We have our first wearer for the low-cost hand. She's a teenager with no fingers or thumb on her right hand, but she still has a working wrist and part of the palm. I want a wrist-driven prosthetic hand: she bends the wrist down and it grips, she relaxes and it opens. It should hold a 0.5 kg cup about 66 mm across, and bring thumb and index finger together within 30° of wrist bend. She gives about 3 N m at the wrist in ordinary use and 5.5 N m at full effort. One fingertip has to survive a 15 N knock, upward from the palm side or sideways.

Her wrist is 50 mm wide, and her forearm is 60 mm wide 90 mm further back. What's left of the palm is soft. It slims to 52 mm to slip through a gap and spreads to 60 mm when she presses. It's 25 mm thick in the middle and ends 55 mm ahead of the wrist. To match her other hand, stay under 180 mm from wrist to longest fingertip. Go no more than 110 mm up the forearm, and keep it under 200 g. She wears it against the skin all day, at 0 to 35 °C, and puts it on with her other hand.

We'll make about ten a year, each to its wearer's measurements. It has to be cheap, because donations pay for it. A small desktop-printing workshop makes them, with volunteers and hand tools. They have no money for moulds and no way to reshape plastic with heat. At a fitting the therapist must be able to set how far the fingers and the thumb close, separately, and to swap a broken digit at the table. I'd like her using the first one within weeks.

## Design

The wrist is the only motor here, so I start with what it can give. At full effort it gives 5.5 N m through 30°. Her palm presses about 37 mm ahead of the wrist axis, so that is 5.5 / 0.037 = 150 N on whatever lies under it. Everything else follows from how I spend that stroke and that torque.

**Turning 30° of wrist into a grip**

Rigid links from forearm to fingers would be strong, but they tie all the fingers to one motion, and the first to touch the cup stops the rest. I use nylon lines instead: where an object stops a knuckle, its line goes on to curl the tip. They are anchored on the forearm, run over the wrist and pass through the palm to each fingertip. Elastics open the digits again.

The lines cross about 27 mm above the wrist axis, just under the crown of the palm. Thirty degrees then draws 27 × 0.52 = 14 mm. At 20 mm it would draw only 10.5 mm, and the thumb needs about 12. In a finger the line runs under a hub at the knuckle on a 6.2 mm arm, so 90° takes 6.2 × 1.57 = 9.7 mm. The rest goes to the tip joint, on a 4.4 mm arm.

The knuckle should move first, so that the finger reaches round before it curls. Its elastic pulls about 2.3 N at 8.4 mm, which a line force of 2.3 × 8.4 / 6.2 = 3.1 N overcomes. The tip's elastic needs 3.1 × 6.8 / 4.4 = 4.8 N. The thumb's line leaves the palm round a 6 mm elbow far from its axis, on a mean arm of about 10 mm. The thumb therefore turns slowly and presses harder.

At 40 N in each of five runs the wrist feels 200 × 0.027 = 5.4 N m, which is about her full effort. The 0.8 mm line holds at least 220 N; a knot may halve that, which still leaves 110 N against 40. Round a cup the palm bends a finger's line by about 70°, and at a friction of 0.2 it passes 78%, or 31 N. That gives 31 × 6.2 = 192 N mm, less some 25 for the elastic, which the bent knuckle stretches further, over some 60 mm: just under 3 N at each finger. The thumb gives a little over 3 N. With the palm's answer I estimate 25 N on the cup, and at a friction of 0.3 bare plastic would hold 7.5 N with that. A 0.5 kg cup weighs 4.9 N, so it would need 5.5 × 4.9 / 7.5 = 3.6 N m, above her easy 3. I therefore face the digits' pads and the palm's underside with soft, latex-free polyurethane.

**Palm and digits**

At ten a year, each to a new set of measurements, nothing pays for a mould. All the rigid pieces except the screws are filament-printed PLA, which is stiff and bridges cleanly. I count on about 45 MPa along the beads and 25 MPa across the layers, and turn each piece on the bed to suit.

The palm prints on its floor, dome upward. Its 2 mm line tunnels and flat-roofed pin seats bridge by themselves, so no support gets shut inside. The cavity is 65 mm wide at its mouth and about 72 mm inside. The floor is 5 mm thick, thins to 2.6 mm at its rear lip, and is slotted for air. As a strip clamped at both sides it sees 150 × 70 / 12 = 875 N mm on 50 × 5² / 6 = 208 mm³, or 4 MPa. The slots take up to 55% of a section, which makes it about 9 MPa. Where the floor thins toward the lip I estimate 19 at a slot's corner, against 45.

The fingers stand at a 17 mm pitch. Index and middle knuckles are in line and share one pin. The ring finger sits 5 mm further back and the little finger 12 mm, each on its own pin. Each finger has two hinges and a fixed bend in the tip, which saves a third joint. The thumb swings about an axis at 48° to the hand, under the palm and toward the index finger's pad.

Steel screws could serve as hinges, but printed snap pins go in without tools and come off the same bed. They print lying on a flat, so their legs bend along the beads. At the knuckle a digit turns on the pin's solid shank. The legs stand clear in the far lug, where the lower barb drops behind a sill. A blade from the underside lifts it out.

**Holding on to the forearm**

A shell printed flat and formed hot would have its layers lying in the wall, but the workshop can't form it. I print it ready curved, standing on its rear edge without support. The price is that its ears and strap bars are loaded across the layers, so I thicken the 2.2 mm wall to 3.8 mm along the slotted edges, and more into the ears.

At full grip the palm pulls the shell's front down with 150 N, and the arm bears about 20 mm behind the axis. The rear strap, 80 mm back, holds (5500 + 150 × 20) / 60 = 142 N, about 70 N on each bar. A bar is 11 mm deep and 3.8 mm thick under a 28 mm slot: 70 × 28 / 8 = 245 N mm on 77 mm³ is 3 MPa nominal.

Each wrist pin takes 100 N from the lines and 75 N from her push, 125 N together. On 32 mm² of solid shank that is 4 MPa in shear.

**Setting the lines**

Five adjusters at a 7.6 mm pitch would need a housing about 45 mm wide. Three fit in 30 mm: index with middle, ring with little, and the thumb alone. Each is a square pin drawn back by a 2.9 × 22 tapping screw, with 11 mm of travel. The ring and little fingers' line slides through its pin's eye, so one can go on closing when the other has touched. The index and middle fingers' line is hitched round its pin, so the index can press on the thumb while the middle finger is free. The housing slides onto a dovetail against a front stop, so the lines pull it home.

The other bought parts are ten latex-free orthodontic elastics, the line, and two 25 mm hook-and-loop straps. Cut foam, 2 mm thick and self-adhesive, lines the skin side. The facing is cut from self-adhesive sheet, 1 mm thick. On the digits it lies flush in a shallow seat, so the pinch stays as it is. Under the palm it lies on the surface, which leaves the floor its full 5 mm.

**Putting it together**

Support comes out of the palm first, the foam goes in and the facing goes on underneath. Each tip is pinned to its segment and gets its facing and its elastic. Index and middle go in with the long pin, then the ring finger, the little finger and the thumb, then the knuckles' elastics. The housing, its pins and screws go onto the shell. The wrist pins go in from the skin side and snap into caps. The lines are strung and set next, and the straps go on last.

**Against the brief**

- Cup: to be tested. Bare plastic would need about 3.6 N m, above her easy 3 but within her 5.5. With the facing, at a friction of 0.5 that is still to be tested, the cup needs only 4.9 / 0.5 = 10 N on it, and 3 N m gives about 12, half of the 25 at full effort. A hot drink that slips can scald her, so she carries none until that test is passed. The facing covers just under half of the floor's air slots. Thin round things such as a pen will be hard to hold.
- Pinch within 30°: to be tested. I expect contact at about 27°, with the thumb's screw half a turn tighter than the fingers'. A firm squeeze takes some 8° more, and a full fist about 38°.
- Knock: to be tested. Sideways, 15 × 59 = 885 N mm on about 70 mm³ at the knuckle is 13 MPa. Upward, the knuckle's stop and its pin each take about 100 N.
- Fit: met once it is on, with 51 mm between the foam faces at her 50 mm wrist, 63 mm at her 60 mm forearm and 65 mm or more where the palm spreads to 60. The palm's 25 mm thickness has about 27 mm between the foams, and its 55 mm length has 60 mm or more. Slipping in is to be tested: her slimmed palm is 52 mm wide, so the foam has to give by 0.5 mm a side.
- Length: met, 164 mm to the longest fingertip against 180, and 99 mm up the forearm against 110.
- Mass: to be tested. I estimate 152 to 177 g with sparse infill in the thick pieces; printed solid, the hand would pass 200 g. The first hand will be weighed.
- Temperature: to be tested at 35 °C under full grip, and at 0 °C with the 15 N knock, because cold makes PLA more brittle. PLA softens not far above 50 °C, so it mustn't lie in a hot car.
- Skin: foam lines the main contact areas. A day's wear is to be tested. The elastics are latex-free, because asking about allergy first wouldn't stop one that comes with daily wear. Their pull may fade sooner than that of latex ones of the same size, and is to be tested.
- Putting it on: to be tested. Each strap has a free tail on the thumb's side to pull.
- Setting: met, with separate screws for thumb and fingers. Behind the housing's front stop I estimate 13 MPa across the shell's layers at full grip, against 25, so look there for a crack whenever the lines are retightened. Neither this figure nor the palm floor's 19 MPa allows for fatigue: both places have to stand repeated full grips before release, or be made thicker.
- Swapping a digit: met, though its line must be knotted and set again, and the little finger must come out before the ring finger's pin can.
- Cost: not costed. Filament, printing hours and bought parts have to be added up before release.
- First hand within weeks: to be tested. It needs no tooling, and the bought parts are common ones.

design.py (build123d, millimetres) builds the pieces and their assembly, and ends with product, the parts list, where each made piece names the folder of its shop programs. Its other words: bodies: what moves as one, the first standing still; joins: how the copies of a body hold; joints: a tree, each at 0 in the pose drawn; after: joints that move first; holds_by: the pair that keeps a setting, or hand, or load; stops: copies that meet at the end of a range; couples: gears, screws, belts and cables; springs: their two ends; cables: drawn only; order: each copy with the way it comes from, and how far; show: about six seconds of the product at work; stands: false if it is held, hung or bolted down; mounted: what a wall, door or bench holds; comes_out: pulls right out; in_place: wound, tied or threaded where it sits; carries: the load of its use; yearly: how many are made in a year; spec: the ratings, loads, sizes and flows of such a product; drives: what moves each axis; tools: tool points with their payload. Part 1 of 2:

FILE: design.py
"""X runs to the fingertips, Y to the thumb side, Z out of the back of the hand.
Bending the wrist draws five nylon tendons out of the digits; ten elastics open them again."""
import math
from collections import namedtuple
from functools import cache

from build123d import *


# ---- Pose
WRIST_HEIGHT = 69
WRIST_SET = 15             # pinned and capped, the wrist is raised so far when the tendons come taut (up to 30 by knots and screws)

# ---- Axes, from the palm's underside below the wrist axis
WRIST_Z = 14               # the floor lies well below the axis, under the heel of the hand
KNUCKLE_R = 7.5            # also the height of the knuckle axes
FINGER_PITCH = 17
INDEX_Y = 24
KNUCKLE_X = {"index": 95, "middle": 95, "ring": 90, "little": 83}
FINGER_Y = {name: INDEX_Y - k * FINGER_PITCH for k, name in enumerate(KNUCKLE_X)}
DIGITS = (*KNUCKLE_X, "thumb")
THUMB_AT = (39, 49)
THUMB_HEADING, THUMB_LEAN = 138, 6   # outward and rearward; its axis rises toward the front, so that it swings onto the index finger's pad
THUMB_DROOP = 50           # below level, when open
KNUCKLE_SWING, THUMB_SWING, TIP_SWING = 90, 70, 87
FIRST_SWING = {digit: THUMB_SWING if digit == "thumb" else KNUCKLE_SWING for digit in DIGITS}
TIP_AXIS = (28, -0.8)      # x and z of a digit's second axis from its first

# ---- Palm
# Rows: x, y on the little finger's side, y on the thumb's, height of the upright sides, height of the crown,
# fullness on those two sides (2 is an ellipse), fall to both sides of the ridge
PALM_ROWS = [
    (-12, -38.5, 38.5, 20, 44.5, 2.4, 2.4, 0),
    (0, -38.5, 38.5, 20, 44.2, 2.4, 2.4, 0),
    (12, -38.5, 38.5, 20, 43.4, 2.4, 2.3, 0),
    (24, -39, 38.5, 18, 42.2, 2.6, 2.3, 0),
    (36, -40, 39, 15.5, 41.3, 2.9, 2.3, 0),
    (48, -40.5, 39.5, 13.5, 40.6, 3.1, 2.4, 0.01),
    (60, -39.5, 39.5, 11.5, 38.4, 3.2, 2.6, 0.14),
    (72, -37.5, 38, 10, 32, 4, 3.2, 0.26),
    (84, -36, 35.5, 7, 23.5, 6, 4.5, 0.34),
    (96, -36, 32, 5, 16, 6, 6, 0.14),
    (108, -36, 29, 3, 10, 6, 6, 0),
]
CAVITY_ROWS = [
    (12, -32.4, 32.4, 24.5, 38.4, 2.35, 2.1, 0),
    (24, -35.4, 35, 20.5, 37.5, 2.45, 2.05, 0),
    (36, -36.7, 35.4, 17, 36.7, 2.6, 2.02, 0),
    (48, -37.2, 34.5, 14, 35.8, 2.75, 2.05, 0.01),
    (60, -36.2, 36, 12.5, 33.2, 2.85, 2.3, 0.17),
    (72, -34, 34.5, 10, 26.2, 3.6, 2.9, 0.32),
    (84, -32, 31.5, 6, 17, 5, 4, 0.38),
]
RIDGE_ROUND, RIDGE_REACH = 8, 30   # the ridge runs to the middle knuckle
PALM_REAR = 10.5
RIM_R = 1.2
ENTRY_TURN = 70            # the rim's inner edge is rounded through so many degrees
EAR_INSIDE, EAR_R, EAR_FACET = 32.5, 10, 45   # an ear's round runs down to the underside at this slope
FLOOR = 5                  # the wearer pushes on it with up to 150 N at every grip
FLOOR_REAR, LIP, LIP_R = 12.5, 2.6, 2   # toward its rear edge the floor falls away to a thin, round lip
RAMP_END, RAMP_R = 28, 20
RAMP_SLOPE = math.atan2(FLOOR - LIP, RAMP_END - FLOOR_REAR)
CAVITY_SHORT, CAVITY_LEAN = 15.5, 12   # the cavity ends so far behind the knuckles, and leans back under the tendons
WEAVE_PITCH, WEAVE_SLOT, WEAVE_CORNER, WEAVE_COUNT = 7.6, (6.4, 2), 0.55, 8
WEAVE_DIMPLE, WEAVE_SHORT = 0.75, 10   # ahead of the cavity the pattern runs on so deep, to so far behind the knuckles
CROWN_HOLE, CROWN_HOLE_AT = 3, (49.5, 0)
SIDE_HOLE, SIDE_HOLE_AT = 2.5, (21, 26)
KNUCKLE_SLOPE, CREST_FLAT = 40, 0.9
# Thumb boss: the rear and the front end of each upright section, its height and its fullness
BOSS_ROWS = [((25, 31), (56.5, 31), 28.5, 2.4), ((27.5, 39), (55.5, 43), 24.5, 2.8),
             ((27.5, 42.5), (50.5, 52.5), 21, 3.6), ((25.5, 47), (40.5, 63), 17, 4.5)]
BOSS_HALF, BOSS_BLEND = 10.5, 2

# ---- Tendons
TENDON_D = 0.8
TUNNEL_D, TUNNEL_DEPTH = 2, 2.4
MOUTH_PITCH = 8
MOUTH_FLARE, MOUTH_DEPTH = 0.7, 2.5
MOUTH_Y = {name: (2 - k) * MOUTH_PITCH for k, name in enumerate(("thumb", *KNUCKLE_X))}
# Each tunnel's corner, its radius there, and its height at the brow where it dives
ROUTES = {"index": ((56, 18.5, 34.5), 45, 21.5), "middle": ((60, 5, 36.8), 25, 25), "ring": ((56, -9, 37.1), 28, 26),
          "little": ((50, -23.5, 35.8), 26, 24), "thumb": ((37, 19, 36.7), 17, 23.2)}
SLIT_W = 2.2
SLIT_LENGTH = {"index": 11.5, "middle": 4, "ring": 7, "little": 9, "thumb": 12}
WELL_D, DIVE_R = 3, 6      # the tendon dives into a well behind the knuckle, round this radius
# A finger's well is a chute: so steep, and so far from the axis, that the line runs straight to the closed finger
CHUTE_SLOPE, CHUTE_OFFSET, CHUTE_END = 62, 7.2, -5.2
CHUTE_W, WELL_W, WELL_TOP = 2.6, 4, 11
THUMB_WELL_BACK = 14       # the thumb's well runs straight down its plane, and is open below
ELBOW_R, ELBOW_Z = 6, 3    # its line leaves by a round, far from the axis: the thumb turns slowly and presses hard
# In a proximal segment the line runs under a hub on each axis, and over a saddle with round ends between them
GROOVE_W = 2.2
REAR_HUB, REAR_HUB_DROP, FRONT_HUB = 5, 0.8, 4
SADDLE_R, SADDLE_REAR, SADDLE_FRONT = 2.5, (9.5, 14.5), 21.5   # centres of its ends; the rear one on a finger and on the thumb

# ---- Digits
SLOT_W, SLOT_RUN = 7.2, 18
SIDE_PLAY = 0.3            # the slot's sides guide the tongue: a joint cocks by 1.5 degrees at most
TONGUE_W = SLOT_W - SIDE_PLAY
LEAD_IN = 0.3
SWING_GAP = 0.4
TONGUE_R, FORK_R = 7, 5.8  # the rear tongue's round runs from the first at its heel to the second at its shoulder
KNUCKLE_ROOF = FORK_R + SWING_GAP   # the slot's roof carries the post, and its edge meets the shoulder
THUMB_BRIDGE = 4.5         # the thumb's tilted roof ends in a level flat so far above its axis
BEVEL = 0.4
BELLY = TIP_AXIS[1] - FORK_R
BODY_REAR, BODY_FRONT = 4.6, 21.9
BODY_HEEL = (11, 14.5)     # the rear slopes away to here, on a finger and on the thumb
BODY_SLOPE_FROM = 35       # degrees above the axis
THUMB_RELIEF = (9.5, 12)   # radius and angle to which the thumb's slope is hollowed, to clear the foot of its leaning boss
STOP_GAP = 0.04
# Stations: x and z of the middle, tilt, skew toward the fingers, depth, fullness, width
PROXIMAL_STATIONS = [(4, 1.8, 0, 0, 18, 3.6), (13, 1.3, 0, 0, 17, 3.6), (23, 0.7, 0, 0, 15.8, 3.8)]
PROXIMAL_WIDTHS = ((14.8, 14.4, 13), (18.4, 17.8, 15.6))   # of a finger and of the thumb
TIP_STATIONS = [
    (-7, 1.9, 0, 0, 16.4, 4.6, 13.2), (-1, 1.9, 0, 0, 16.4, 4.6, 13.6), (5.5, 1.9, 0, 0, 16.4, 4.5, 14),
    (12.5, 2.1, 0, 0, 16, 4.3, 14.4), (19.5, 2.1, 18, 0, 16.4, 4, 14.4), (25.5, -2.2, 38, 0, 14, 3.5, 13.4),
    (31, -8.2, 46, 0, 12, 3.2, 12.2), (35, -13, 48, 0, 10.8, 3, 11.2), (37.5, -15.8, 48, 0, 8.6, 2.7, 9.4),
    (38.4, -16.8, 48, 0, 3.4, 2.2, 4.4),
]
# The thumb is bent less, and ends in a broad, flat pad that is turned to face the index finger's
THUMB_STATIONS = [
    (-7, 1.9, 0, 0, 16.4, 4.6, 16), (-1, 1.9, 0, 0, 16.4, 4.6, 16.2), (5.5, 1.9, 0, 0, 16.4, 4.5, 16.6),
    (12.5, 2.1, 0, 0, 16, 4.3, 17.4), (19.5, 2.6, 14, 0, 17.4, 4, 18.4), (26.5, 0.2, 25, 0, 15.6, 3.5, 18.8),
    (33, -4, 30, 4, 13.4, 3.2, 18.2), (37.5, -7.2, 29, 13, 11.8, 3, 17.4), (40.3, -9, 26, 18, 10.6, 2.8, 16),
    (41.4, -9.6, 26, 18, 8.6, 2.6, 13.5),
]
TIP_BEND = 19.5            # the fixed bend that stands for a third joint
SHORT_TIP = 0.82           # share of the long tip's length beyond the bend
TIP_BACK = 9.4
FORK_ROOT, FORK_FILLET = 7.4, 1.4
KNOT_FLOOR, KNOT_BAR, KNOT_BAR_TOP, KNOT_END, KNOT_W = -1.2, (16.5, 19.5), -3.2, 22.3, 6

# ---- Posts and elastics
POST_W, POST_H, POST_R, POST_HOOK = 4.2, 3.2, 1.9, 0.8
KNUCKLE_NOSE_R, TIP_NOSE_R = 0.6, 1.4   # the knuckles' posts meet square, the tip joints' round
POST_FOOT, CHIN, CHIN_BACK = 1.2, 5, 1.15   # a post's depth below its seat; the front post leans out over its tongue
PALM_POST, REAR_POST, FRONT_POST, TIP_POST = 7.4, 8.4, 10.4, 10
KNUCKLE_SEAT = 7.8         # the elastics lie so far above their axes
TIP_SEAT = TIP_BACK - POST_H
TIP_NOSE = FORK_ROOT - SWING_GAP
BAND = 1.2
BAND_ROOM, POCKET_R = 1.6, 3.2
PALM_POCKET = 10.5         # the pocket ends so far behind the axis
# From neck to neck. An elastic is 15 round when free: about 2.3 N at a straight knuckle and 3.1 N at a tip, so the knuckle leads.
KNUCKLE_BAND = (POST_HOOK - PALM_POST - STOP_GAP, REAR_POST - POST_HOOK)
TIP_BAND = (TIP_NOSE - FRONT_POST + POST_HOOK, FORK_ROOT + TIP_POST - POST_HOOK)

# ---- Snap pins
DIGIT_BORE, WRIST_BORE, PIN_PLAY = 5.6, 7, 0.4
PIN_FLAT = 0.5             # off each side: the pin lies on the bed, and bears in its seat, on these flats
HEAD_OVER, SEAT_PLAY = 1.2, 0.3   # the head is so much wider than the bore; play of head and flats
BARB_LAND, BARB_ROOM = 0.3, 0.8
END_PLAY = 0.3
UPRIGHT = Rot(0, 90, 0)    # a pin's legs lie one above the other: a tip's tendon loads both edgewise
BLADE_ROOM = 0.6           # a knuckle pin's window reaches so far past its end
# bore, barbs, neck: widths. lips: the eye's lower and upper edge from the axis, in whole layers. nose, eye: lengths.
# waist: the shank tapers to the neck between these distances from the end. slit: its length, and its width at root and mouth.
Fit = namedtuple("Fit", "bore barbs neck lips nose eye waist slit")
TIP_FIT = Fit(DIGIT_BORE, 5.5, 4.4, (2.4, 2.4), 1.2, 1.1, (3.3, 2.9), (9.1, 2, 1.7))   # the barbs close to 4.1, for an eye of 4.8
# A knuckle pin's legs carry nothing: they stand clear in the far lug, where the lower barb drops behind a sill
KNUCKLE_FIT = Fit(DIGIT_BORE, 5.5, 4, (2.25, DIGIT_BORE / 2), 1, 1.1, (6.8, 2.8), (7, 2.2, 2.2))
WRIST_FIT = Fit(WRIST_BORE, WRIST_BORE, 6, (3.15, 3.15), 1.5, 1.8, (7.6, 3.9), (9.4, 3, 3.6))   # the legs taper from the palm's ear on, and bend evenly
JOURNAL = 1.1              # a knuckle pin's solid shank reaches so far into the far lug
PIN_REACH = SLOT_W / 2 + JOURNAL + KNUCKLE_FIT.slit[0]   # from the middle of its last digit to its end
# Length, length of the head, fit
FINGERTIP_PIN, THUMB_TIP_PIN = (13.4, 1.6, TIP_FIT), (16, 2.6, TIP_FIT)
LONG_PIN, SHORT_PIN, THUMB_PIN = ((start + PIN_REACH, 3, KNUCKLE_FIT) for start in (1.5 * FINGER_PITCH, FINGER_PITCH / 2, BOSS_HALF))
WRIST_PIN = (17.4, 2.6, WRIST_FIT)
CAP_D, CAP_H, CAP_RECESS, CAP_ROUND, CAP_MOUTH = 19, 5.6, 11, 3, 9.4
SPIGOT_D, SPIGOT_H = 16, 1.8   # the cap stands in the palm's ear, which takes a shove off the pin's legs

CUFF_FRONT, CUFF_REAR = -12, -99
CUFF_HALF, CUFF_TAPER = 29.4, 4.5   # half its width at the front; degrees a side
CUFF_TOP, CUFF_FLAT, CUFF_SIDE, CUFF_WALL = 26, 5.5, 16, 2.2
CROWN_HALF, CROWN_RISE, SPINE, SPINE_BEVEL = 18, 0.4, 1, 3
CUFF_EAR_R, CUFF_NECK = 9.5, (-5, 6)   # the sides run into the ears here
RAIL, RAIL_FRONT = 1.6, -21   # the slotted edges are so much thicker; ahead of here they sweep up to the ears
# They swell into the ears' necks, which are loaded across the layers. Rows: x, added thickness, top
RAIL_ROWS = [(CUFF_REAR, RAIL, -0.5), (-24.5, RAIL, -0.5), (CUFF_NECK[0], 3.1, 3.5)]
CUFF_EAR_INSIDE, CUFF_EAR_OUTSIDE = 27, EAR_INSIDE - SWING_GAP
STRAP_X, STRAP_W, STRAP_T = (-38, -80), 25, 1.6
STRAP_LAP = (25, 160)      # the two ends lie on each other between these angles under the arm: 60 long or more
STRAP_TAIL, TAIL_RISE, TAIL_R = 16, 34, 3   # the outer end stands off on the thumb's side, to pull on and to let out
STRAP_SLOT, SLOT_DROP = (28, 3.6), 3.2   # the bar below is 11 by 3.8: a strap's 70 N stress it by under 6 MPa across the layers
STRAP_SAG = 12.5           # room for the forearm below the gauntlet

# ---- Foam on the skin side
FOAM, LINER_INSET, LINER_SIDE = 2, 4, 1
LINER_X = (CUFF_REAR + LINER_INSET, CUFF_FRONT - LINER_INSET)
PAD_INSET, PAD_SHORT, PAD_R = 1, 4, 5
PADDED_ROWS, ROOF_PAD_HALF = 4, 26   # the roof runs straight through so many rows, so that a flat sheet lies on it
ROOF_PAD_ROWS = (CAVITY_ROWS[0], CAVITY_ROWS[PADDED_ROWS - 1])

# ---- Soft facing on the grip side
FACING = 1
# Let in flush on a digit's pad: x and z of its middle, slope, length, width
LONG_FACING, SHORT_FACING, THUMB_FACING = (27.5, -13.2, 42, 9, 8), (26.6, -12.4, 41, 7, 8), (30.2, -10.1, 26, 12, 12)
PALM_FACING_X, PALM_FACING_W = (46.5, 74.5), 60   # a cup lies against the palm here

# ---- Tensioner
DOVETAIL_ROOT, DOVETAIL_TOP, DOVETAIL_H, SLIDE_PLAY = 8.5, 11.5, 2.8, 0.2
DOVETAIL_TAIL, TAIL_W, STOP_LENGTH, STOP_H = 10, 6, 4, 4.2
STOP_RIB, STOP_RAMP = 0.9, 1.6   # the stop's face prints as a bridge between two ribs
CATCH_LENGTH, CATCH_W, CATCH_T, CATCH_GAP = 22, 3.4, 1.2, 0.8   # a spring tongue in the housing's floor
CATCH_DEPTH, CATCH_LAND, CATCH_RAMP, NOTCH_DEPTH = 0.7, 2.4, 1.6, 1   # its barb and the notch; the dovetail's play takes 0.4 at most
BOX_FRONT, BOX_LENGTH, BOX_W, BOX_H, BOX_R, BOX_WALL = -24, 38, 30, 12.4, 5.6, 2.4
BOX_BEVEL = 1.2            # round its rear face
BOX_REAR, BOX_Z = BOX_FRONT - BOX_LENGTH, CUFF_TOP + SPINE
GUIDE, GUIDE_PITCH, GUIDE_Z = 6, 7.6, 7.5
BAR, BAR_LENGTH = 5.6, 36
TAKE_UP = 6                # the screw draws a pin in so far; let out by 5, it still has two diameters of thread
EYE, EYE_BACK = (4, 2.8), 4.5
# The line slides round a thimble, sunk in a groove on each flank: it passes into the guide with the pin
THIMBLE_W, THIMBLE_R = 1.6, 1.9
PILOT, PILOT_DEPTH, SCREW_HOLE = 2.4, 22, 3.4   # for a 2.9 x 22 pan-head tapping screw
SCREW_D, SCREW_LENGTH, SCREW_HEAD, SCREW_HEAD_H, SCREW_PITCH = 2.9, 22, 5.5, 2.4, 1.305

FAR = 60                   # cuts run out so far
LOW = (Align.CENTER, Align.CENTER, Align.MIN)


# ---------------------------------------------------------------- Places and sections
def plan_place(digit):
    """On a digit's first axis, with X level and the way the digit points."""
    if digit == "thumb":
        return Pos(*THUMB_AT, KNUCKLE_R) * Rot(0, 0, THUMB_HEADING) * Rot(-THUMB_LEAN, 0, 0)
    return Pos(KNUCKLE_X[digit], FINGER_Y[digit], KNUCKLE_R)


def root_place(digit):
    return plan_place(digit) * Rot(0, THUMB_DROOP if digit == "thumb" else 0, 0)


def side_plane(place):
    """The plane in which a digit swings."""
    return Plane(place * Rot(90, 0, 0))


def pin_place(digit, side, half):
    """A knuckle pin's head, upright, so far to that side of the digit."""
    return plan_place(digit) * Pos(0, side * half, 0) * Rot(0, 0, 90 + 90 * side) * UPRIGHT


def tip_pin_place(pin):
    """A tip pin's head, from the middle of its joint."""
    return Pos(0, -pin[0] / 2, 0) * UPRIGHT


TIP_PLACE = Pos(TIP_AXIS[0], 0, TIP_AXIS[1])
ELBOW_AT = (ELBOW_R - THUMB_WELL_BACK + WELL_D / 2 - 0.1, ELBOW_Z)
LONG_PIN_PLACE = pin_place("index", 1, FINGER_PITCH / 2)
SHORT_PIN_PLACES = [pin_place(digit, -1, FINGER_PITCH / 2) for digit in ("ring", "little")]
THUMB_PIN_PLACE = pin_place("thumb", -1, BOSS_HALF)
WRIST_PIN_PLACES = [Rot(0, 0, turn) * Pos(0, CUFF_EAR_INSIDE, 0) * UPRIGHT for turn in (0, 180)]
CAP_PLACE = Pos(0, WRIST_PIN[0] - CAP_H, 0) * Rot(-90, 0, 0)


def polar(radius, degrees):
    return radius * math.cos(math.radians(degrees)), radius * math.sin(math.radians(degrees))


def oval(degrees, fullness):
    """A point on a unit superellipse."""
    u, v = polar(1, degrees)
    return polar((abs(u) ** fullness + abs(v) ** fullness) ** (-1 / fullness), degrees)


def oval_section(plane, width, depth, fullness):
    points = [plane.from_local_coords((u * width / 2, v * depth / 2)) for u, v in (oval(a - 90, fullness) for a in range(0, 360, 15))]
    return Face(Wire([Edge.make_spline(points, periodic=True, parameters=list(range(25)))]))


def eased(rows):
    """Twice as many rows, with the corners between them cut: a loft through these runs smoothly."""
    between = [tuple(u + (v - u) * share for u, v in zip(a, b)) for a, b in zip(rows, rows[1:]) for share in (0.25, 0.75)]
    return [rows[0], *between, rows[-1]]


def digit_sections(stations):
    return [oval_section(Plane(Pos(x, 0, z) * Rot(0, tilt, 0) * Rot(0, 0, -skew) * Plane.YZ.location), width, depth, fullness)
            for x, z, tilt, skew, depth, fullness, width in stations]


def arch_height(row, y):
    _, y0, y1, side, crown, full0, full1, fall = row
    u = (2 * y - y0 - y1) / (y1 - y0)
    fullness = full1 if u > 0 else full0
    off_ridge = (math.hypot(y - FINGER_Y["middle"], RIDGE_ROUND) - RIDGE_ROUND) / RIDGE_REACH
    return (side + (crown - side) * max(1 - abs(u) ** fullness, 0) ** (1 / fullness)) * (1 - fall * off_ridge)


def arch_section(row):
    """Two upright sides and an arch across the palm; it reaches below the underside."""
    x, y0, y1, _, _, full0, full1, _ = row
    ys = [y1, *((y0 + y1 + (y1 - y0) * oval(a, full1 if a < 90 else full0)[0]) / 2 for a in range(15, 180, 15)), y0]
    arch = [Vector(x, y, arch_height(row, y)) for y in ys]
    ends = [Vector(0, 0, arch[1].Z - arch[0].Z), Vector(0, 0, arch[-1].Z - arch[-2].Z)]
    base = Wire.make_polygon([arch[-1], (x, y0, -1), (x, y1, -1), arch[0]], close=False)
    return Face(Wire([Edge.make_spline(arch, ends, parameters=list(range(len(arch))), scale=False), *base.edges()]))


def weave_places():
    """The slots under the cavity, and the dimples ahead of it; they lie crosswise by turns."""
    slots, dimples = [], []
    for row in range(WEAVE_COUNT + 1):
        for column in range(WEAVE_COUNT):
            x, y = FLOOR_REAR + (row + 1) * WEAVE_PITCH, (column - (WEAVE_COUNT - 1) / 2) * WEAVE_PITCH
            nearest = min(KNUCKLE_X, key=lambda digit: abs(FINGER_Y[digit] - y))
            behind = KNUCKLE_X[nearest] - x - WEAVE_PITCH / 2
            if behind > WEAVE_SHORT:
                (slots if behind > CAVITY_SHORT else dimples).append(Pos(x, y) * Rot(0, 0, 90 * ((row + column) % 2)))
    return slots, dimples


def chute(z):
    """The point at that height on the middle of a finger's chute, from the knuckle's axis."""
    run, rise = polar(1, CHUTE_SLOPE)
    return -(CHUTE_OFFSET + z * run) / rise, z


def route_corners(digit):
    """A tendon's way through the roof: its mouth behind the rim, the corner, the brow, and a point down the well."""
    corner, _, height = ROUTES[digit]
    mouth = (PALM_REAR - 1, MOUTH_Y[digit], arch_height(PALM_ROWS[2], MOUTH_Y[digit]) - TUNNEL_DEPTH)
    top = height - KNUCKLE_R
    well = [(-THUMB_WELL_BACK, top), (-THUMB_WELL_BACK, top - DIVE_R)] if digit == "thumb" else [chute(top), chute(CHUTE_END)]
    return Vector(mouth), Vector(corner), *((plan_place(digit) * Pos(x, 0, z)).position for x, z in well)


@cache
def roof_route(digit):
    with BuildLine() as route:
        FilletPolyline(*route_corners(digit), radius=(ROUTES[digit][1], DIVE_R))
    return route.wire()


def cuff_half(x):
    return CUFF_HALF + (CUFF_FRONT - x) * math.tan(math.radians(CUFF_TAPER))


def cuff_shoulder(x):
    """The height at which the gauntlet's arch runs into its flat side."""
    return CUFF_TOP - (cuff_half(x) - CUFF_FLAT)


def strap_sill(x):
    """The height of the bar that a strap hangs on."""
    return cuff_shoulder(x) - SLOT_DROP - STRAP_SLOT[1] / 2


def cuff_section(x, outer, inner, side):
    """The gauntlet's U at x, between two offsets from its outside, with sides that hang so far."""
    z, radius = cuff_shoulder(x), cuff_half(x) - CUFF_FLAT
    with BuildSketch(Plane.YZ.offset(x)) as section:
        with BuildLine():
            for r in (radius + outer, radius + inner):
                Line((-CUFF_FLAT, z + r), (CUFF_FLAT, z + r))
                for sign in (1, -1):
                    CenterArc((sign * CUFF_FLAT, z), r, 45 - 45 * sign, 90)
                    Line((sign * (CUFF_FLAT + r), z), (sign * (CUFF_FLAT + r), z - side))
            for sign in (1, -1):
                Line((sign * (cuff_half(x) + inner), z - side), (sign * (cuff_half(x) + outer), z - side))
        make_face()
    return section.sketch.face()


# ---------------------------------------------------------------- Features that several pieces share
@cache
def post(length, nose_r, foot=POST_FOOT):
    """A post for an elastic: its nose at the origin, its hook toward +X, its foot so far below the seat."""
    def outline(run):
        with BuildSketch(mode=Mode.PRIVATE) as sketch:
            Rectangle(run, POST_W, align=(Align.MIN, Align.CENTER))
            fillet(sketch.vertices().group_by(Axis.X)[-1], POST_R)
            fillet(sketch.vertices().group_by(Axis.X)[0], nose_r)
        return sketch.sketch

    with BuildPart() as part:
        with BuildSketch(Plane.XY.offset(BAND)) as neck:
            add(outline(length - POST_HOOK))
        with BuildSketch(Plane.XY.offset(BAND + POST_HOOK)) as head:
            add(outline(length))
        loft(ruled=True)
        extrude(neck.sketch, -BAND - foot)
        extrude(head.sketch, POST_H - BAND - POST_HOOK)
        chamfer(part.edges().group_by(Axis.Z)[-1], BEVEL)
    return part.part


def key_height(bore):
    """Across the flats of a pin's seat."""
    return bore - PIN_PLAY - 2 * PIN_FLAT + SEAT_PLAY


@cache
def pin_seat(length, head, fit, window=False):
    """The room for a snap pin along +Y, flat-sided and with flat roofs that print as bridges: head, shank, a lower eye, and the barbs.

    With a window the barbs' room is open to the underside (+X), where a blade lifts the lower barb over the sill and pushes the pin out.
    """
    bore, (lower, upper), step = fit.bore, fit.lips, length - fit.nose - END_PLAY
    rooms = [(-2, head, bore + HEAD_OVER + SEAT_PLAY, 0), (head, step - fit.eye, bore, 0),
             (step - fit.eye, step, lower + upper, (lower - upper) / 2), (step, length + (BLADE_ROOM if window else 2), bore + BARB_ROOM, 0)]
    with BuildPart() as part:
        with BuildSketch(Plane.XY):
            for start, end, height, middle in rooms:
                with Locations((middle, start)):
                    Rectangle(height, end - start, align=(Align.CENTER, Align.MIN))
            if window:
                with Locations((0, step)):
                    Rectangle(2 * KNUCKLE_R, length + BLADE_ROOM - step, align=Align.MIN)
        extrude(amount=key_height(bore) / 2, both=True)
    return part.part


def knuckle_front(y0, y1):
    """What lies in front of a knuckle's round, between two sides."""
    top = polar(KNUCKLE_R, 90 - KNUCKLE_SLOPE)
    with BuildPart() as part:
        with BuildSketch(Plane.XZ.offset(-y0)):
            with BuildLine():
                slope = PolarLine(top, 24, 180 - KNUCKLE_SLOPE)
                Polyline(slope @ 1, (30, (slope @ 1).Y), (30, -12), (0, -12), (0, -KNUCKLE_R))
                ThreePointArc((0, -KNUCKLE_R), (KNUCKLE_R, 0), top)
            make_face()
        extrude(amount=y1 - y0, dir=(0, 1, 0))
    return part.part


def thumb_boss():
    sections = []
    for rear, front, height, fullness in BOSS_ROWS:
        across = Vector(front) - Vector(rear)
        plane = Plane(Vector(rear) + across / 2 + Vector(0, 0, 5), x_dir=across, z_dir=across.cross(Vector(0, 0, 1)))
        sections.append(oval_section(plane, across.length, 2 * (height - 5), fullness))
    with BuildPart() as part:
        loft(sections)
        with BuildSketch(side_plane(plan_place("thumb"))):
            with BuildLine():
                CenterArc((0, 0), KNUCKLE_R, -90, 90)
                brow = JernArc((KNUCKLE_R, 0), (0, 1), 16, 60)
                slope = PolarLine(brow @ 1, 12, direction=brow % 1)
                Polyline(slope @ 1, (20, 20), (20, -10), (-KNUCKLE_R, -10), (0, -KNUCKLE_R))
            make_face()
        extrude(amount=20, both=True, mode=Mode.SUBTRACT)
        split(bisect_by=Plane.XY)
    return part.part


def floor_section(cover):
    """The floor seen from the side, with a cover so thick on its lip, its ramp and its level part."""
    lip = (FLOOR_REAR - cover, LIP + cover * math.tan(math.pi / 4 - RAMP_SLOPE / 2))
    brink = (RAMP_END - cover * math.tan(RAMP_SLOPE / 2), FLOOR + cover)
    with BuildSketch(mode=Mode.PRIVATE) as section:
        Polygon((lip[0], -FLOOR), (2 * FAR, -FLOOR), (2 * FAR, brink[1]), brink, lip, align=None)
        for corner, radius in ((lip, LIP_R), (brink, RAMP_R)):
            fillet(section.vertices().sort_by_distance(corner)[0], radius + cover)
    return section.sketch


def cavity():
    """The room for the wearer's palm; its entry is rounded, and its front wall follows the knuckles."""
    short = CAVITY_SHORT - 2 * FLOOR * math.tan(math.radians(CAVITY_LEAN))
    front = [(KNUCKLE_X[digit] - short, FINGER_Y[digit]) for digit in ("little", "ring", "middle")]
    side = (2 * front[0][0] - front[1][0], front[0][1] - FINGER_PITCH)
    x, y0, y1, upright, crown, *form = CAVITY_ROWS[0]
    radius = (x - PALM_REAR) / math.sin(math.radians(ENTRY_TURN))
    entry = [(run, radius - rest) for rest, run in (polar(radius, ENTRY_TURN * k / 4) for k in range(5))]
    with BuildPart() as part:
        loft([arch_section((x - run, y0, y1, upright + rise, crown + rise, *form)) for run, rise in entry])
        loft([arch_section(row) for row in CAVITY_ROWS[:PADDED_ROWS]], ruled=True)
        loft([arch_section(row) for row in CAVITY_ROWS[PADDED_ROWS - 1:]])
        with BuildSketch(Plane.XY.offset(-FLOOR)):
            Polygon((-FAR, side[1]), side, *front, (front[-1][0], FAR), (-FAR, FAR), align=None)
        extrude(amount=PALM_ROWS[0][4] + FLOOR, taper=CAVITY_LEAN, mode=Mode.INTERSECT)
        with BuildSketch(Plane.XZ):
            add(floor_section(0))
        extrude(amount=FAR, both=True, mode=Mode.SUBTRACT)
    return part.part


def tendon_way(digit, dome):
    """A tendon's room in the palm: a tunnel in the roof, a slit open to the dome, and a well down into the slot."""
    route, (_, corner, brow, _) = roof_route(digit), route_corners(digit)
    mouth, along = Plane(route @ 0, z_dir=route % 0), (brow - corner).normalized()
    with BuildPart() as part:
        with BuildSketch(mouth):
            Circle(TUNNEL_D / 2)
        sweep(path=route)
        with Locations(mouth):
            Cone(TUNNEL_D / 2 + MOUTH_FLARE, TUNNEL_D / 2 - 0.1, MOUTH_DEPTH, align=LOW)
        start = brow - along * SLIT_LENGTH[digit]
        with BuildSketch(Plane(start, x_dir=along, z_dir=along.cross(dome.normal_at((start + brow) / 2)))):
            Rectangle(SLIT_LENGTH[digit] - TUNNEL_D / 2 * (digit == "thumb"), 2 * TUNNEL_DEPTH, align=(Align.MIN, Align.MIN))
        extrude(amount=SLIT_W / 2, both=True)
        if digit == "thumb":
            with Locations(brow):
                Cylinder(WELL_D / 2, FAR)
            with BuildSketch(side_plane(plan_place(digit))):
                with Locations((-THUMB_WELL_BACK, ELBOW_Z)):
                    Rectangle(THUMB_WELL_BACK - REAR_HUB, FAR, align=(Align.MIN, Align.MAX))
                with Locations(ELBOW_AT):
                    Circle(ELBOW_R, mode=Mode.SUBTRACT)
            extrude(amount=GROOVE_W / 2, both=True)
        else:
            top, pocket = brow.Z - KNUCKLE_R + 2 * TUNNEL_DEPTH, (BEVEL - PALM_POCKET, KNUCKLE_SEAT - BEVEL)
            with BuildSketch(side_plane(plan_place(digit))):  # the chute fans out toward the hub
                Polygon(chute(top), chute(CHUTE_END), (-REAR_HUB, 0), pocket, (pocket[0], top), align=None)
            extrude(amount=CHUTE_W / 2, both=True)
            with BuildSketch(side_plane(plan_place(digit))):  # and widens where it opens into the elastic's pocket
                rear = chute(WELL_TOP)
                Polygon((rear[0], top), rear, pocket, (pocket[0], top), align=None)
            extrude(amount=WELL_W / 2, both=True)
    return part.part


# ---------------------------------------------------------------- Pieces
def make_palm():
    half = FINGER_PITCH / 2
    with BuildPart() as palm:
        loft([arch_section(row) for row in PALM_ROWS])
        dome = palm.faces().sort_by(SortBy.AREA)[-1]
        split(bisect_by=Plane.XY)

        # Rear rim and the two ears
        with BuildSketch(Plane.XZ):
            with BuildLine():
                ear = CenterArc((0, WRIST_Z), EAR_R, 90, 180 - EAR_FACET)
                facet = PolarLine(ear @ 1, 2 * EAR_R, -EAR_FACET)
                Polyline(facet @ 1, (-20, (facet @ 1).Y), (-20, FAR), (PALM_REAR, FAR), (PALM_REAR, WRIST_Z + EAR_R), ear @ 0)
            make_face()
        extrude(amount=FAR, both=True, mode=Mode.SUBTRACT)
        fillet(palm.edges().sort_by(Axis.Z)[-1], RIM_R)
        with Locations((PALM_REAR, 0, 0)):
            Box(FAR, 2 * EAR_INSIDE, 2 * FAR, align=(Align.MAX, Align.CENTER, Align.CENTER), mode=Mode.SUBTRACT)
        with Locations(*[Pos(0, side * EAR_INSIDE, WRIST_Z) * Rot(90 * side, 0, 0) for side in (1, -1)]):
            CounterSinkHole(WRIST_BORE / 2, WRIST_BORE / 2 + LEAD_IN, EAR_R, 90)
        with Locations(*[Pos(0, 0, WRIST_Z) * place * CAP_PLACE * Pos(0, 0, -SPIGOT_H - SLIDE_PLAY) for place in WRIST_PIN_PLACES]):
            Cylinder((SPIGOT_D + PIN_PLAY) / 2, CAP_H, align=LOW, mode=Mode.SUBTRACT)

        # Stepped knuckles and the thumb's boss
        for digit, y0, y1 in (("middle", -half, FAR), ("ring", -half, half), ("little", -FAR, half)):
            add(plan_place(digit) * knuckle_front(y0, y1), mode=Mode.SUBTRACT)
        wall = FINGER_Y["little"] - SLOT_W / 2
        with BuildSketch(Plane.XZ.offset(-wall)):  # a narrow flat blunts the crest outside the little finger's pocket
            (x0, z0), (x1, z1) = ((row[0], arch_height(row, wall) - CREST_FLAT) for row in PALM_ROWS[7:9])
            Polygon((x0 - 3, z0 + 5), (x0, z0), (2 * x1 - x0, 2 * z1 - z0), (x1, FAR), align=None)
        extrude(amount=SLOT_W, mode=Mode.SUBTRACT)
        with Locations(*[plan_place(digit) for digit in KNUCKLE_X]):
            Cylinder(KNUCKLE_R, FINGER_PITCH, rotation=(90, 0, 0))
        add(thumb_boss())
        fillet([e for e in palm.edges(Select.NEW) if e.center().Z > 1], BOSS_BLEND)

        # Cavity for the wearer's palm, over a floor slotted like a weave
        add(cavity(), mode=Mode.SUBTRACT)
        for places, depth in zip(weave_places(), (FLOOR, WEAVE_DIMPLE)):
            with BuildSketch(Plane.XY) as weave:
                with Locations(*places):
                    Rectangle(*WEAVE_SLOT)
                chamfer(weave.vertices(), WEAVE_CORNER)
            extrude(amount=depth, mode=Mode.SUBTRACT)
        with Locations((*CROWN_HOLE_AT, WRIST_Z)):
            Cylinder(CROWN_HOLE / 2, FAR, align=LOW, mode=Mode.SUBTRACT)
        with BuildSketch(Plane.XZ):
            with Locations(SIDE_HOLE_AT):
                Circle(SIDE_HOLE / 2)
        extrude(amount=-FAR, mode=Mode.SUBTRACT)

        # For each digit: a pocket, the elastic's post in it, and the slot in which the tongue swings
        with BuildSketch(*[side_plane(root_place(digit)) for digit in DIGITS]):
            Polygon((-STOP_GAP, 0), (SLOT_RUN, 0), (SLOT_RUN, SLOT_RUN), (-PALM_POCKET, SLOT_RUN), (-PALM_POCKET, KNUCKLE_SEAT),
                    (-STOP_GAP - BEVEL, KNUCKLE_SEAT), (-STOP_GAP, KNUCKLE_SEAT - BEVEL), align=None)
        extrude(amount=SLOT_W / 2, both=True, mode=Mode.SUBTRACT)
        with Locations(*[root_place(digit) * Pos(-STOP_GAP, 0, KNUCKLE_SEAT) * Rot(0, 0, 180) for digit in DIGITS]):
            add(post(PALM_POST, KNUCKLE_NOSE_R))
        for digit in DIGITS:
            with BuildSketch(side_plane(root_place(digit))):
                Circle(TONGUE_R + SWING_GAP)
                Rectangle(FAR, 2 * KNUCKLE_ROOF, mode=Mode.INTERSECT)
                Rectangle(SLOT_RUN, SLOT_RUN, align=(Align.MIN, Align.MAX))
                # the rear wall stops the closed digit by its belly
                Rectangle(SLOT_RUN, 2 * (STOP_GAP - BELLY), rotation=-FIRST_SWING[digit], align=(Align.MIN, Align.CENTER))
                if digit == "thumb":
                    Rectangle(SLOT_RUN, THUMB_BRIDGE, rotation=THUMB_DROOP, align=(Align.MIN, Align.MIN))
        extrude(amount=SLOT_W / 2, both=True, mode=Mode.SUBTRACT)

        # Seats for the four pins; the little finger's lugs are flat in front, to let the ring finger's pin by
        with Locations((KNUCKLE_X["ring"] - key_height(DIGIT_BORE) / 2 - 0.1, FINGER_Y["ring"] - half, 0)):
            Box(FAR, FAR, FAR, align=(Align.MIN, Align.MAX, Align.CENTER), mode=Mode.SUBTRACT)
        for place, pin in ((LONG_PIN_PLACE, LONG_PIN), *((place, SHORT_PIN) for place in SHORT_PIN_PLACES), (THUMB_PIN_PLACE, THUMB_PIN)):
            add(place * pin_seat(*pin, window=True), mode=Mode.SUBTRACT)
        # Between their journals, two seats in one lug run together, and open to the front of the ring finger's knuckle
        reach, between, flats = PIN_REACH + BLADE_ROOM - half, FINGER_Y["middle"] - half, key_height(DIGIT_BORE)
        with BuildSketch(Plane.XY.offset(KNUCKLE_R)):
            with Locations(((KNUCKLE_X["middle"] + KNUCKLE_X["ring"]) / 2, between)):
                Rectangle(KNUCKLE_X["middle"] - KNUCKLE_X["ring"] - flats, 2 * reach)
            with Locations((KNUCKLE_X["middle"] + flats / 2, between)):
                Rectangle(KNUCKLE_R, reach, align=(Align.MIN, Align.MAX))
        extrude(amount=DIGIT_BORE / 2, both=True, mode=Mode.SUBTRACT)

        add([tendon_way(digit, dome) for digit in DIGITS], mode=Mode.SUBTRACT)
    return palm.part


def proximal_body(thumb):
    """The wide middle of a proximal segment, hollowed at the rear to swing round the knuckle."""
    clear, relief = KNUCKLE_R + SWING_GAP, [polar(*THUMB_RELIEF)] if thumb else []
    with BuildPart() as part:
        loft(digit_sections([(*station, width) for station, width in zip(PROXIMAL_STATIONS, PROXIMAL_WIDTHS[thumb])]))
        with BuildSketch(Plane.XZ):
            Polygon((BODY_HEEL[thumb], BELLY), (BODY_FRONT, BELLY), (BODY_FRONT, FAR), (BODY_REAR, FAR),
                    (BODY_REAR, 0), polar(clear - 0.1, BODY_SLOPE_FROM), *relief, align=None)
            Circle(clear, mode=Mode.SUBTRACT)
        extrude(amount=FAR, both=True, mode=Mode.INTERSECT)
    return part.part


def proximal(thumb):
    """A proximal segment, about its first axis."""
    nose, seat = TIP_AXIS[0] + TIP_NOSE, TIP_AXIS[1] + TIP_SEAT
    with BuildPart() as part:
        # A tongue at each end, and the body between them
        with BuildSketch(Plane.XZ):
            with BuildLine():
                heel = (-math.sqrt(TONGUE_R ** 2 - BELLY ** 2), BELLY)
                rear = CenterArc((0, 0), FORK_R, 90, 90)
                TangentArc(rear @ 1, heel, tangent=(0, -1))
                front = CenterArc(TIP_AXIS, FORK_R, -90, 180)
                Line(heel, front @ 0)
                Polyline(front @ 1, (nose - FRONT_POST - 2 * BAND_ROOM, seat), (REAR_POST, KNUCKLE_SEAT), (BEVEL, KNUCKLE_SEAT),
                         (0, KNUCKLE_SEAT - BEVEL), rear @ 0)
            make_face()
        extrude(amount=TONGUE_W / 2, both=True)
        chamfer(part.faces().filter_by(Axis.Y).edges(), LEAD_IN)
        add(proximal_body(thumb))

        # Pocket and posts for the two elastics
        with BuildSketch(Plane.XY.offset(KNUCKLE_SEAT)):
            RectangleRounded(2 * (REAR_POST + BAND_ROOM), SLOT_W, POCKET_R)
        extrude(amount=10, mode=Mode.SUBTRACT)
        with Locations((0, 0, KNUCKLE_SEAT)):
            add(post(REAR_POST, KNUCKLE_NOSE_R))
        with Locations(Pos(nose, 0, seat) * Rot(0, 0, 180)):
            add(post(FRONT_POST, TIP_NOSE_R, CHIN))
        with BuildSketch(Plane.XZ):  # the front post's chin prints without support
            Polygon((nose - CHIN_BACK, seat - CHIN), (nose + 1, seat - CHIN), (nose + 1, seat), align=None)
        extrude(amount=TONGUE_W, both=True, mode=Mode.SUBTRACT)

        # Bores with lead-ins
        for sign in (1, -1):
            for x, z in ((0, 0), TIP_AXIS):
                with Locations(Pos(x, sign * TONGUE_W / 2, z) * Rot(-90 * sign, 0, 0)):
                    CounterSinkHole(DIGIT_BORE / 2, DIGIT_BORE / 2 + LEAD_IN, TONGUE_W, 90)

        # The tendon's way: a groove round each hub, and a tunnel over the saddle. The line bears on rounds only.
        with BuildSketch(Plane.XZ):
            roof, back = BELLY + SADDLE_R + TUNNEL_D, -TONGUE_R - 1
            Polygon((back, -FAR), (FAR, -FAR), (FAR, TIP_AXIS[1] - FRONT_HUB + BEVEL), (TIP_AXIS[0] - 1, TIP_AXIS[1] - FRONT_HUB + BEVEL),
                    (SADDLE_FRONT + 1.5, roof), (TONGUE_R, roof), (0, -REAR_HUB), (0, -REAR_HUB_DROP), (back, REAR_HUB), align=None)
            with Locations((0, -REAR_HUB_DROP)):
                Circle(REAR_HUB, mode=Mode.SUBTRACT)
            with Locations(TIP_AXIS):
                Circle(FRONT_HUB, mode=Mode.SUBTRACT)
            with Locations(((SADDLE_REAR[thumb] + SADDLE_FRONT) / 2, BELLY)):
                SlotCenterToCenter(SADDLE_FRONT - SADDLE_REAR[thumb], 2 * SADDLE_R, mode=Mode.SUBTRACT)
        extrude(amount=GROOVE_W / 2, both=True, mode=Mode.SUBTRACT)
    return part.part


def make_finger_proximal():
    return proximal(thumb=False)


def make_thumb_proximal():
    return proximal(thumb=True)


def facing_room(body, pad, play=0):
    """The seat of a facing in a digit's pad, and the air in front of it."""
    x, z, slope, length, width = pad
    inward = polar(FACING, 90 - slope)
    with BuildPart() as part:
        with Locations(Pos(x, 0, z) * Rot(0, slope, 0)):
            Box(length - play, width - play, 6 * FACING)
        add(Pos(inward[0], 0, inward[1]) * body, mode=Mode.SUBTRACT)
    return part.part


def facing(stations, pad):
    """The soft sheet on a digit's pad, about the tip's axis."""
    with BuildPart() as part:
        loft(digit_sections(eased(stations)))
        add(facing_room(part.part, pad, SIDE_PLAY), mode=Mode.INTERSECT)
    return part.part


def tip(stations, pin, pad):
    """A fingertip, about its axis."""
    heel = BODY_FRONT + STOP_GAP - TIP_AXIS[0]
    with BuildPart() as part:
        loft(digit_sections(eased(stations)))
        add(facing_room(part.part, pad), mode=Mode.SUBTRACT)

        # Flat back, round cheeks, and the heel that stops the joint at straight
        with BuildSketch(Plane.XZ):
            with BuildLine():
                CenterArc((0, 0), FORK_R, 180, 90)
                Polyline((0, -FORK_R), (8, -FORK_R - 1), (20, -30), (FAR, -30), (FAR, TIP_BACK), (heel, TIP_BACK), (heel, 2), (-FORK_R, 0))
            make_face()
        extrude(amount=FAR, both=True, mode=Mode.INTERSECT)

        # Fork and pin seat
        with BuildSketch(Plane.XY):
            with Locations((FORK_ROOT, 0)):
                RectangleRounded(FAR, SLOT_W, FORK_FILLET, align=(Align.MAX, Align.CENTER))
        extrude(amount=FAR, both=True, mode=Mode.SUBTRACT)
        with Locations(tip_pin_place(pin)):
            add(pin_seat(*pin), mode=Mode.SUBTRACT)

        # Pocket and post for the elastic
        with BuildSketch(Plane.XY.offset(TIP_SEAT)):
            RectangleRounded(2 * (FORK_ROOT + TIP_POST + BAND_ROOM), SLOT_W, POCKET_R)
        extrude(amount=10, mode=Mode.SUBTRACT)
        with Locations((FORK_ROOT, 0, TIP_SEAT)):
            add(post(TIP_POST, TIP_NOSE_R))

        # The tendon is knotted round a bar in the underside
        with BuildSketch(Plane.XY.offset(KNOT_FLOOR)):
            RectangleRounded(2 * KNOT_BAR[0], KNOT_W, 0.8)
            with Locations(((KNOT_BAR[1] + KNOT_END) / 2, 0)):
                RectangleRounded(KNOT_END - KNOT_BAR[1], KNOT_W, 1.2)
        extrude(amount=-10, mode=Mode.SUBTRACT)
        with Locations((sum(KNOT_BAR) / 2, 0, KNOT_BAR_TOP)):
            Box(KNOT_BAR[1] - KNOT_BAR[0] + 2.8, KNOT_W, KNOT_FLOOR - KNOT_BAR_TOP, align=LOW, mode=Mode.SUBTRACT)
    return part.part


def make_long_fingertip():
    return tip(TIP_STATIONS, FINGERTIP_PIN, LONG_FACING)


def short_stations():
    bend_z = next(z for x, z, *_ in TIP_STATIONS if x == TIP_BEND)
    return [(x, z, *rest) if x <= TIP_BEND else (TIP_BEND + (x - TIP_BEND) * SHORT_TIP, bend_z + (z - bend_z) * SHORT_TIP, *rest)
            for x, z, *rest in TIP_STATIONS]


def make_short_fingertip():
    return tip(short_stations(), FINGERTIP_PIN, SHORT_FACING)


def make_thumb_tip():
    return tip(THUMB_STATIONS, THUMB_TIP_PIN, THUMB_FACING)


def make_long_facing():
    return facing(TIP_STATIONS, LONG_FACING)


def make_short_facing():
    return facing(short_stations(), SHORT_FACING)


def make_thumb_facing():
    return facing(THUMB_STATIONS, THUMB_FACING)


def snap_pin(length, head, fit, capped=False):
    """A pin along +Y from its keyed head. Its barbs pass the running bore, and spring out behind the last, narrower eye.

    The neck is two flats, which leave the legs their whole width; under a cap, whose eye is round, it is round.
    """
    bore, nose, barb, neck, (leg, root, mouth) = fit.bore, fit.nose, fit.barbs / 2, fit.neck / 2, fit.slit
    radius = (bore - PIN_PLAY) / 2
    thick, shoulder, (taper, waist) = 2 * (radius - PIN_FLAT), length - nose, (length - back for back in fit.waist)
    with BuildPart() as part:
        # Shank and barbs
        with BuildSketch(Plane.XY):
            Polygon((0, 0), (radius, 0), (radius, taper), (neck, waist), (neck, shoulder), (barb, shoulder),
                    (barb, shoulder + BARB_LAND), (neck, length), (0, length), align=None)
            if not capped:
                mirror(about=Plane.YZ)
        if capped:
            revolve(axis=Axis.Y)
            with BuildSketch(Plane.XZ.offset(-shoulder)):  # oval barbs pass the round eye as the legs close
                Circle(bore)
                Ellipse(barb + 0.05, neck + 0.05, mode=Mode.SUBTRACT)
            extrude(amount=-nose, mode=Mode.SUBTRACT)
        else:
            extrude(amount=radius, both=True)
            with BuildSketch(Plane.XY):
                Polygon((0, 0), (radius, 0), (radius, shoulder), (barb, shoulder), (barb, shoulder + BARB_LAND),
                        (radius - LEAD_IN / 2, length), (0, length), align=None)
            revolve(axis=Axis.Y, mode=Mode.INTERSECT)
        Box(FAR, 2 * FAR, thick, mode=Mode.INTERSECT)

        # Head and slit
        with BuildSketch(Plane.XY):
            RectangleRounded(bore + HEAD_OVER, head, 0.3, align=(Align.CENTER, Align.MIN))
        extrude(amount=thick / 2, both=True)
        with BuildSketch(Plane.XY):
            with Locations((0, length - leg + root / 2)):
                Circle(root / 2)
                Polygon((-root / 2, 0), (root / 2, 0), (mouth / 2, leg - root / 2), (-mouth / 2, leg - root / 2), align=None)
        extrude(amount=thick, both=True, mode=Mode.SUBTRACT)
    return part.part


def make_fingertip_pin():
    return snap_pin(*FINGERTIP_PIN)


def make_thumb_tip_pin():
    return snap_pin(*THUMB_TIP_PIN)


def make_long_knuckle_pin():
    return snap_pin(*LONG_PIN)


def make_short_knuckle_pin():
    return snap_pin(*SHORT_PIN)


def make_thumb_knuckle_pin():
    return snap_pin(*THUMB_PIN)


def make_wrist_pin():
    return snap_pin(*WRIST_PIN, capped=True)


def make_wrist_cap():
    """From the face toward the palm's ear; the spigot lies below it."""
    eye, floor, rim, spigot = WRIST_FIT.lips[0], CAP_H - WRIST_FIT.nose - END_PLAY, CAP_D / 2, SPIGOT_D / 2
    with BuildPart() as part:
        with BuildSketch(Plane.XZ) as section:
            Polygon((CAP_MOUTH / 2, -SPIGOT_H), (spigot, -SPIGOT_H), (spigot, 0), (rim, rim - spigot), (rim, CAP_H), (CAP_RECESS / 2, CAP_H),
                    (CAP_RECESS / 2, floor), (eye, floor), (eye, floor - WRIST_FIT.eye), align=None)
            fillet(section.vertices().sort_by_distance((rim, CAP_H))[0], CAP_ROUND)
        revolve(axis=Axis.Z)
        chamfer(part.edges().filter_by(GeomType.CIRCLE).group_by(Axis.Z)[0], LEAD_IN)
    return part.part


def cuff_crown():
    with BuildPart() as part:
        loft([cuff_section(x, CROWN_RISE, -1, 1) for x in (CUFF_REAR, CUFF_NECK[0])], ruled=True)
        Box(4 * FAR, 2 * CROWN_HALF, 2 * FAR, mode=Mode.INTERSECT)
    return part.part


def cuff_ear():
    with BuildPart() as part:
        Cylinder(CUFF_EAR_R, CUFF_EAR_OUTSIDE - CUFF_EAR_INSIDE, rotation=(-90, 0, 0), align=LOW)
        fillet(part.edges().sort_by(Axis.Y)[-1], RIM_R)
    return part.part

def make_gauntlet():
    def edge(x):
        return x, cuff_shoulder(x) - CUFF_SIDE

    with BuildPart() as part:
        # Tapered U with thicker edges
        loft([cuff_section(x, 0, -CUFF_WALL, CUFF_SIDE + 1) for x in (CUFF_REAR, CUFF_NECK[0])], ruled=True)
        add(cuff_crown())
        for sign in (1, -1):
            for x, rail, top in RAIL_ROWS:
                corners = ((-1, -CUFF_SIDE - 1), (rail, -CUFF_SIDE - 1), (rail, top), (-1.8, top + 4.8))
                with BuildSketch(Plane.YZ.offset(x)):
                    Polygon(*[(sign * (cuff_half(x) + out), cuff_shoulder(x) + up) for out, up in corners][::sign], align=None)
            loft(ruled=True)

        # Side outline: round rear corners, and a front edge that sweeps down to the ears
        with BuildSketch(Plane.XZ) as outline:
            with BuildLine():
                Polyline(CUFF_NECK, (CUFF_NECK[0], -CUFF_EAR_R + 1.6), edge(RAIL_FRONT), edge(CUFF_REAR), (CUFF_REAR, FAR),
                         (CUFF_FRONT, FAR), (CUFF_FRONT, CUFF_TOP - 6))
                TangentArc((CUFF_FRONT, CUFF_TOP - 6), CUFF_NECK, tangent=(0, -1))
            make_face()
            for x, radius in ((CUFF_REAR, 5), (RAIL_FRONT, 12)):
                fillet(outline.vertices().sort_by_distance(edge(x))[0], radius)
        extrude(amount=FAR, both=True, mode=Mode.INTERSECT)
        with Locations(*WRIST_PIN_PLACES):
            add(cuff_ear())
            add(pin_seat(*WRIST_PIN), mode=Mode.SUBTRACT)

        # Slots for 25 mm hook-and-loop tape
        with BuildSketch(Plane.XZ):
            with Locations(*[(x, cuff_shoulder(x) - SLOT_DROP) for x in STRAP_X]):
                RectangleRounded(*STRAP_SLOT, 1.7, rotation=CUFF_TAPER)
        extrude(amount=FAR, both=True, mode=Mode.SUBTRACT)

        # Spine, bevelled at the rear, and on it the dovetail with a notch for the housing's catch and a stop in front
        with BuildSketch(Plane.XZ):
            Polygon((CUFF_REAR, CUFF_TOP), (BOX_FRONT, CUFF_TOP), (BOX_FRONT, BOX_Z), (CUFF_REAR + SPINE_BEVEL, BOX_Z), align=None)
        extrude(amount=CUFF_FLAT, both=True)
        tail = BOX_REAR - DOVETAIL_TAIL
        with BuildSketch(Plane.YZ.offset(tail)):
            with Locations((0, BOX_Z)):
                add(dovetail(0))
        extrude(amount=BOX_FRONT - tail)
        top = BOX_Z + DOVETAIL_H
        with BuildSketch(Plane.XZ):
            Polygon((tail, BOX_Z), (tail + DOVETAIL_TAIL / 2, top), (tail, top), align=None)
        extrude(amount=DOVETAIL_TOP, both=True, mode=Mode.SUBTRACT)
        with BuildSketch(Plane.XY.offset(BOX_Z)):  # its tail narrows, and leads the housing on
            Polygon((tail, TAIL_W / 2), (BOX_REAR, DOVETAIL_TOP / 2 + BEVEL), (tail, DOVETAIL_TOP), align=None)
            mirror(about=Plane.XZ)
        extrude(amount=DOVETAIL_H, mode=Mode.SUBTRACT)
        with BuildSketch(Plane.XZ):
            face, land = BOX_REAR - END_PLAY, BOX_REAR + CATCH_LAND + END_PLAY
            Polygon((face, top), (face, top - NOTCH_DEPTH), (land, top - NOTCH_DEPTH), (land + CATCH_RAMP, top), align=None)
        extrude(amount=CATCH_W / 2 + CATCH_GAP, both=True, mode=Mode.SUBTRACT)
        with BuildSketch(Plane.XY.offset(CUFF_TOP)) as stop:
            with Locations((BOX_FRONT, 0)):
                Rectangle(STOP_LENGTH, DOVETAIL_TOP, align=(Align.MIN, Align.CENTER))
            fillet(stop.vertices().group_by(Axis.X)[-1], 2.5)
        extrude(amount=SPINE + STOP_H)
        with BuildSketch(*[Plane.XZ.offset(sign * (DOVETAIL_TOP - STOP_RIB) / 2) for sign in (1, -1)]):
            Polygon((BOX_FRONT - STOP_RAMP, top), (BOX_FRONT, top), (BOX_FRONT, BOX_Z + STOP_H), align=None)
        extrude(amount=STOP_RIB / 2, both=True)
    return part.part


def dovetail(play):
    root, top = DOVETAIL_ROOT / 2 + play, DOVETAIL_TOP / 2 + 1.5 * play
    with BuildSketch() as section:
        Polygon((-root, 0), (root, 0), (top, DOVETAIL_H + play), (-top, DOVETAIL_H + play), align=None)
    return section.sketch


def make_tensioner_housing():
    """From the foot of its rear face."""
    with BuildPart() as part:
        with BuildSketch(Plane.YZ):
            RectangleRounded(BOX_W, BOX_H, BOX_R, align=(Align.CENTER, Align.MIN))
        extrude(amount=BOX_LENGTH)
        fillet(part.edges().group_by(Axis.X)[-1], 0.8)
        chamfer(part.edges().group_by(Axis.X)[0], BOX_BEVEL)
        with BuildSketch(Plane.YZ):
            add(dovetail(SLIDE_PLAY))
            with Locations((0, GUIDE_Z)), GridLocations(GUIDE_PITCH, 0, 3, 1):
                Circle(SCREW_HOLE / 2)
        extrude(amount=BOX_LENGTH, mode=Mode.SUBTRACT)
        with BuildSketch(Plane.YZ.offset(BOX_WALL)):
            with Locations((0, GUIDE_Z)), GridLocations(GUIDE_PITCH, 0, 3, 1):
                Rectangle(GUIDE, GUIDE)
        extrude(amount=BOX_LENGTH, mode=Mode.SUBTRACT)
        chamfer([e for w in part.faces().sort_by(Axis.X)[-1].inner_wires() for e in w.edges()], LEAD_IN)
        with Locations((BOX_LENGTH, 0, DOVETAIL_H)), GridLocations(0, DOVETAIL_TOP - STOP_RIB, 1, 2):  # room for the stop's ribs
            Box(2 * (STOP_RAMP + END_PLAY), STOP_RIB + 2 * END_PLAY, GUIDE_Z - GUIDE / 2 - DOVETAIL_H + END_PLAY, align=LOW, mode=Mode.SUBTRACT)

        # The catch keeps it on while the tendons are slack; with the middle pin out, a knife point lifts it at the rear face
        roof, low, step = DOVETAIL_H + SLIDE_PLAY, DOVETAIL_H - CATCH_DEPTH, BOX_WALL + END_PLAY
        back = roof + CATCH_T
        with BuildSketch(Plane.XZ):
            Polygon((0, roof), (CATCH_LENGTH, roof), (CATCH_LENGTH, GUIDE_Z), (BOX_WALL, GUIDE_Z), (BOX_WALL, back), (0, back), align=None)
        extrude(amount=CATCH_W / 2 + CATCH_GAP, both=True, mode=Mode.SUBTRACT)
        with BuildSketch(Plane.XZ):  # its end steps down under the rear wall, which carries the middle screw and ties the dovetail's flanks
            Polygon((0, low), (CATCH_LAND, low), (CATCH_LAND + CATCH_RAMP, roof), (CATCH_LENGTH, roof), (CATCH_LENGTH, back),
                    (step + CATCH_T, back), (step, low + CATCH_T), (0, low + CATCH_T), align=None)
        extrude(amount=CATCH_W / 2, both=True)
    return part.part


def make_tensioner_pin():
    """From its rear end, along X."""
    with BuildPart() as part:
        Box(BAR_LENGTH, BAR, BAR, align=(Align.MIN, Align.CENTER, Align.CENTER))
        chamfer(part.edges(), BEVEL)
        with BuildSketch(Plane.XZ):
            with Locations((BAR_LENGTH - EYE_BACK, 0)):
                RectangleRounded(*EYE, 0.8)
        extrude(amount=BAR, both=True, mode=Mode.SUBTRACT)
        with BuildSketch(Plane.XY):
            with Locations((BAR_LENGTH - EYE_BACK + EYE[0] / 2, 0)):
                Rectangle(EYE_BACK, BAR, align=(Align.MIN, Align.CENTER))
                SlotOverall(2 * EYE_BACK, 2 * THIMBLE_R, align=(Align.MIN, Align.CENTER), mode=Mode.SUBTRACT)
        extrude(amount=THIMBLE_W / 2, both=True, mode=Mode.SUBTRACT)
        with Locations(Rot(0, -90, 0)):
            CounterSinkHole(PILOT / 2, SCREW_D / 2, PILOT_DEPTH, 60)
    return part.part


def make_screw():
    with BuildPart() as part:
        with BuildSketch(Plane.XZ) as section:
            Polygon((0, -SCREW_LENGTH), (0.3, -SCREW_LENGTH), (SCREW_D / 2, 0.8 * SCREW_D - SCREW_LENGTH), (SCREW_D / 2, 0),
                    (SCREW_HEAD / 2, 0), (SCREW_HEAD / 2, SCREW_HEAD_H), (0, SCREW_HEAD_H), align=None)
            fillet(section.vertices().sort_by_distance((SCREW_HEAD, SCREW_HEAD_H))[0], 1.2)
        revolve(axis=Axis.Z)
        with BuildSketch(Plane.XZ, Plane.YZ):  # cross recess
            Polygon((-0.5, 0.8), (0.5, 0.8), (1.5, SCREW_HEAD_H), (-1.5, SCREW_HEAD_H), align=None)
        extrude(amount=0.35, both=True, mode=Mode.SUBTRACT)
    return part.part


def band(x0, x1):
    """An orthodontic elastic, stretched round the necks of two posts."""
    with BuildPart() as part:
        with BuildSketch(Plane.XY):
            with Locations(((x0 + x1) / 2, 0)):
                RectangleRounded(x1 - x0 + 2 * BAND, POST_W + 2 * BAND, POST_R + BAND)
                RectangleRounded(x1 - x0, POST_W, POST_R, mode=Mode.SUBTRACT)
        extrude(amount=BAND)
    return part.part


def make_knuckle_band():
    return band(*KNUCKLE_BAND)


def make_tip_band():
    return band(*TIP_BAND)
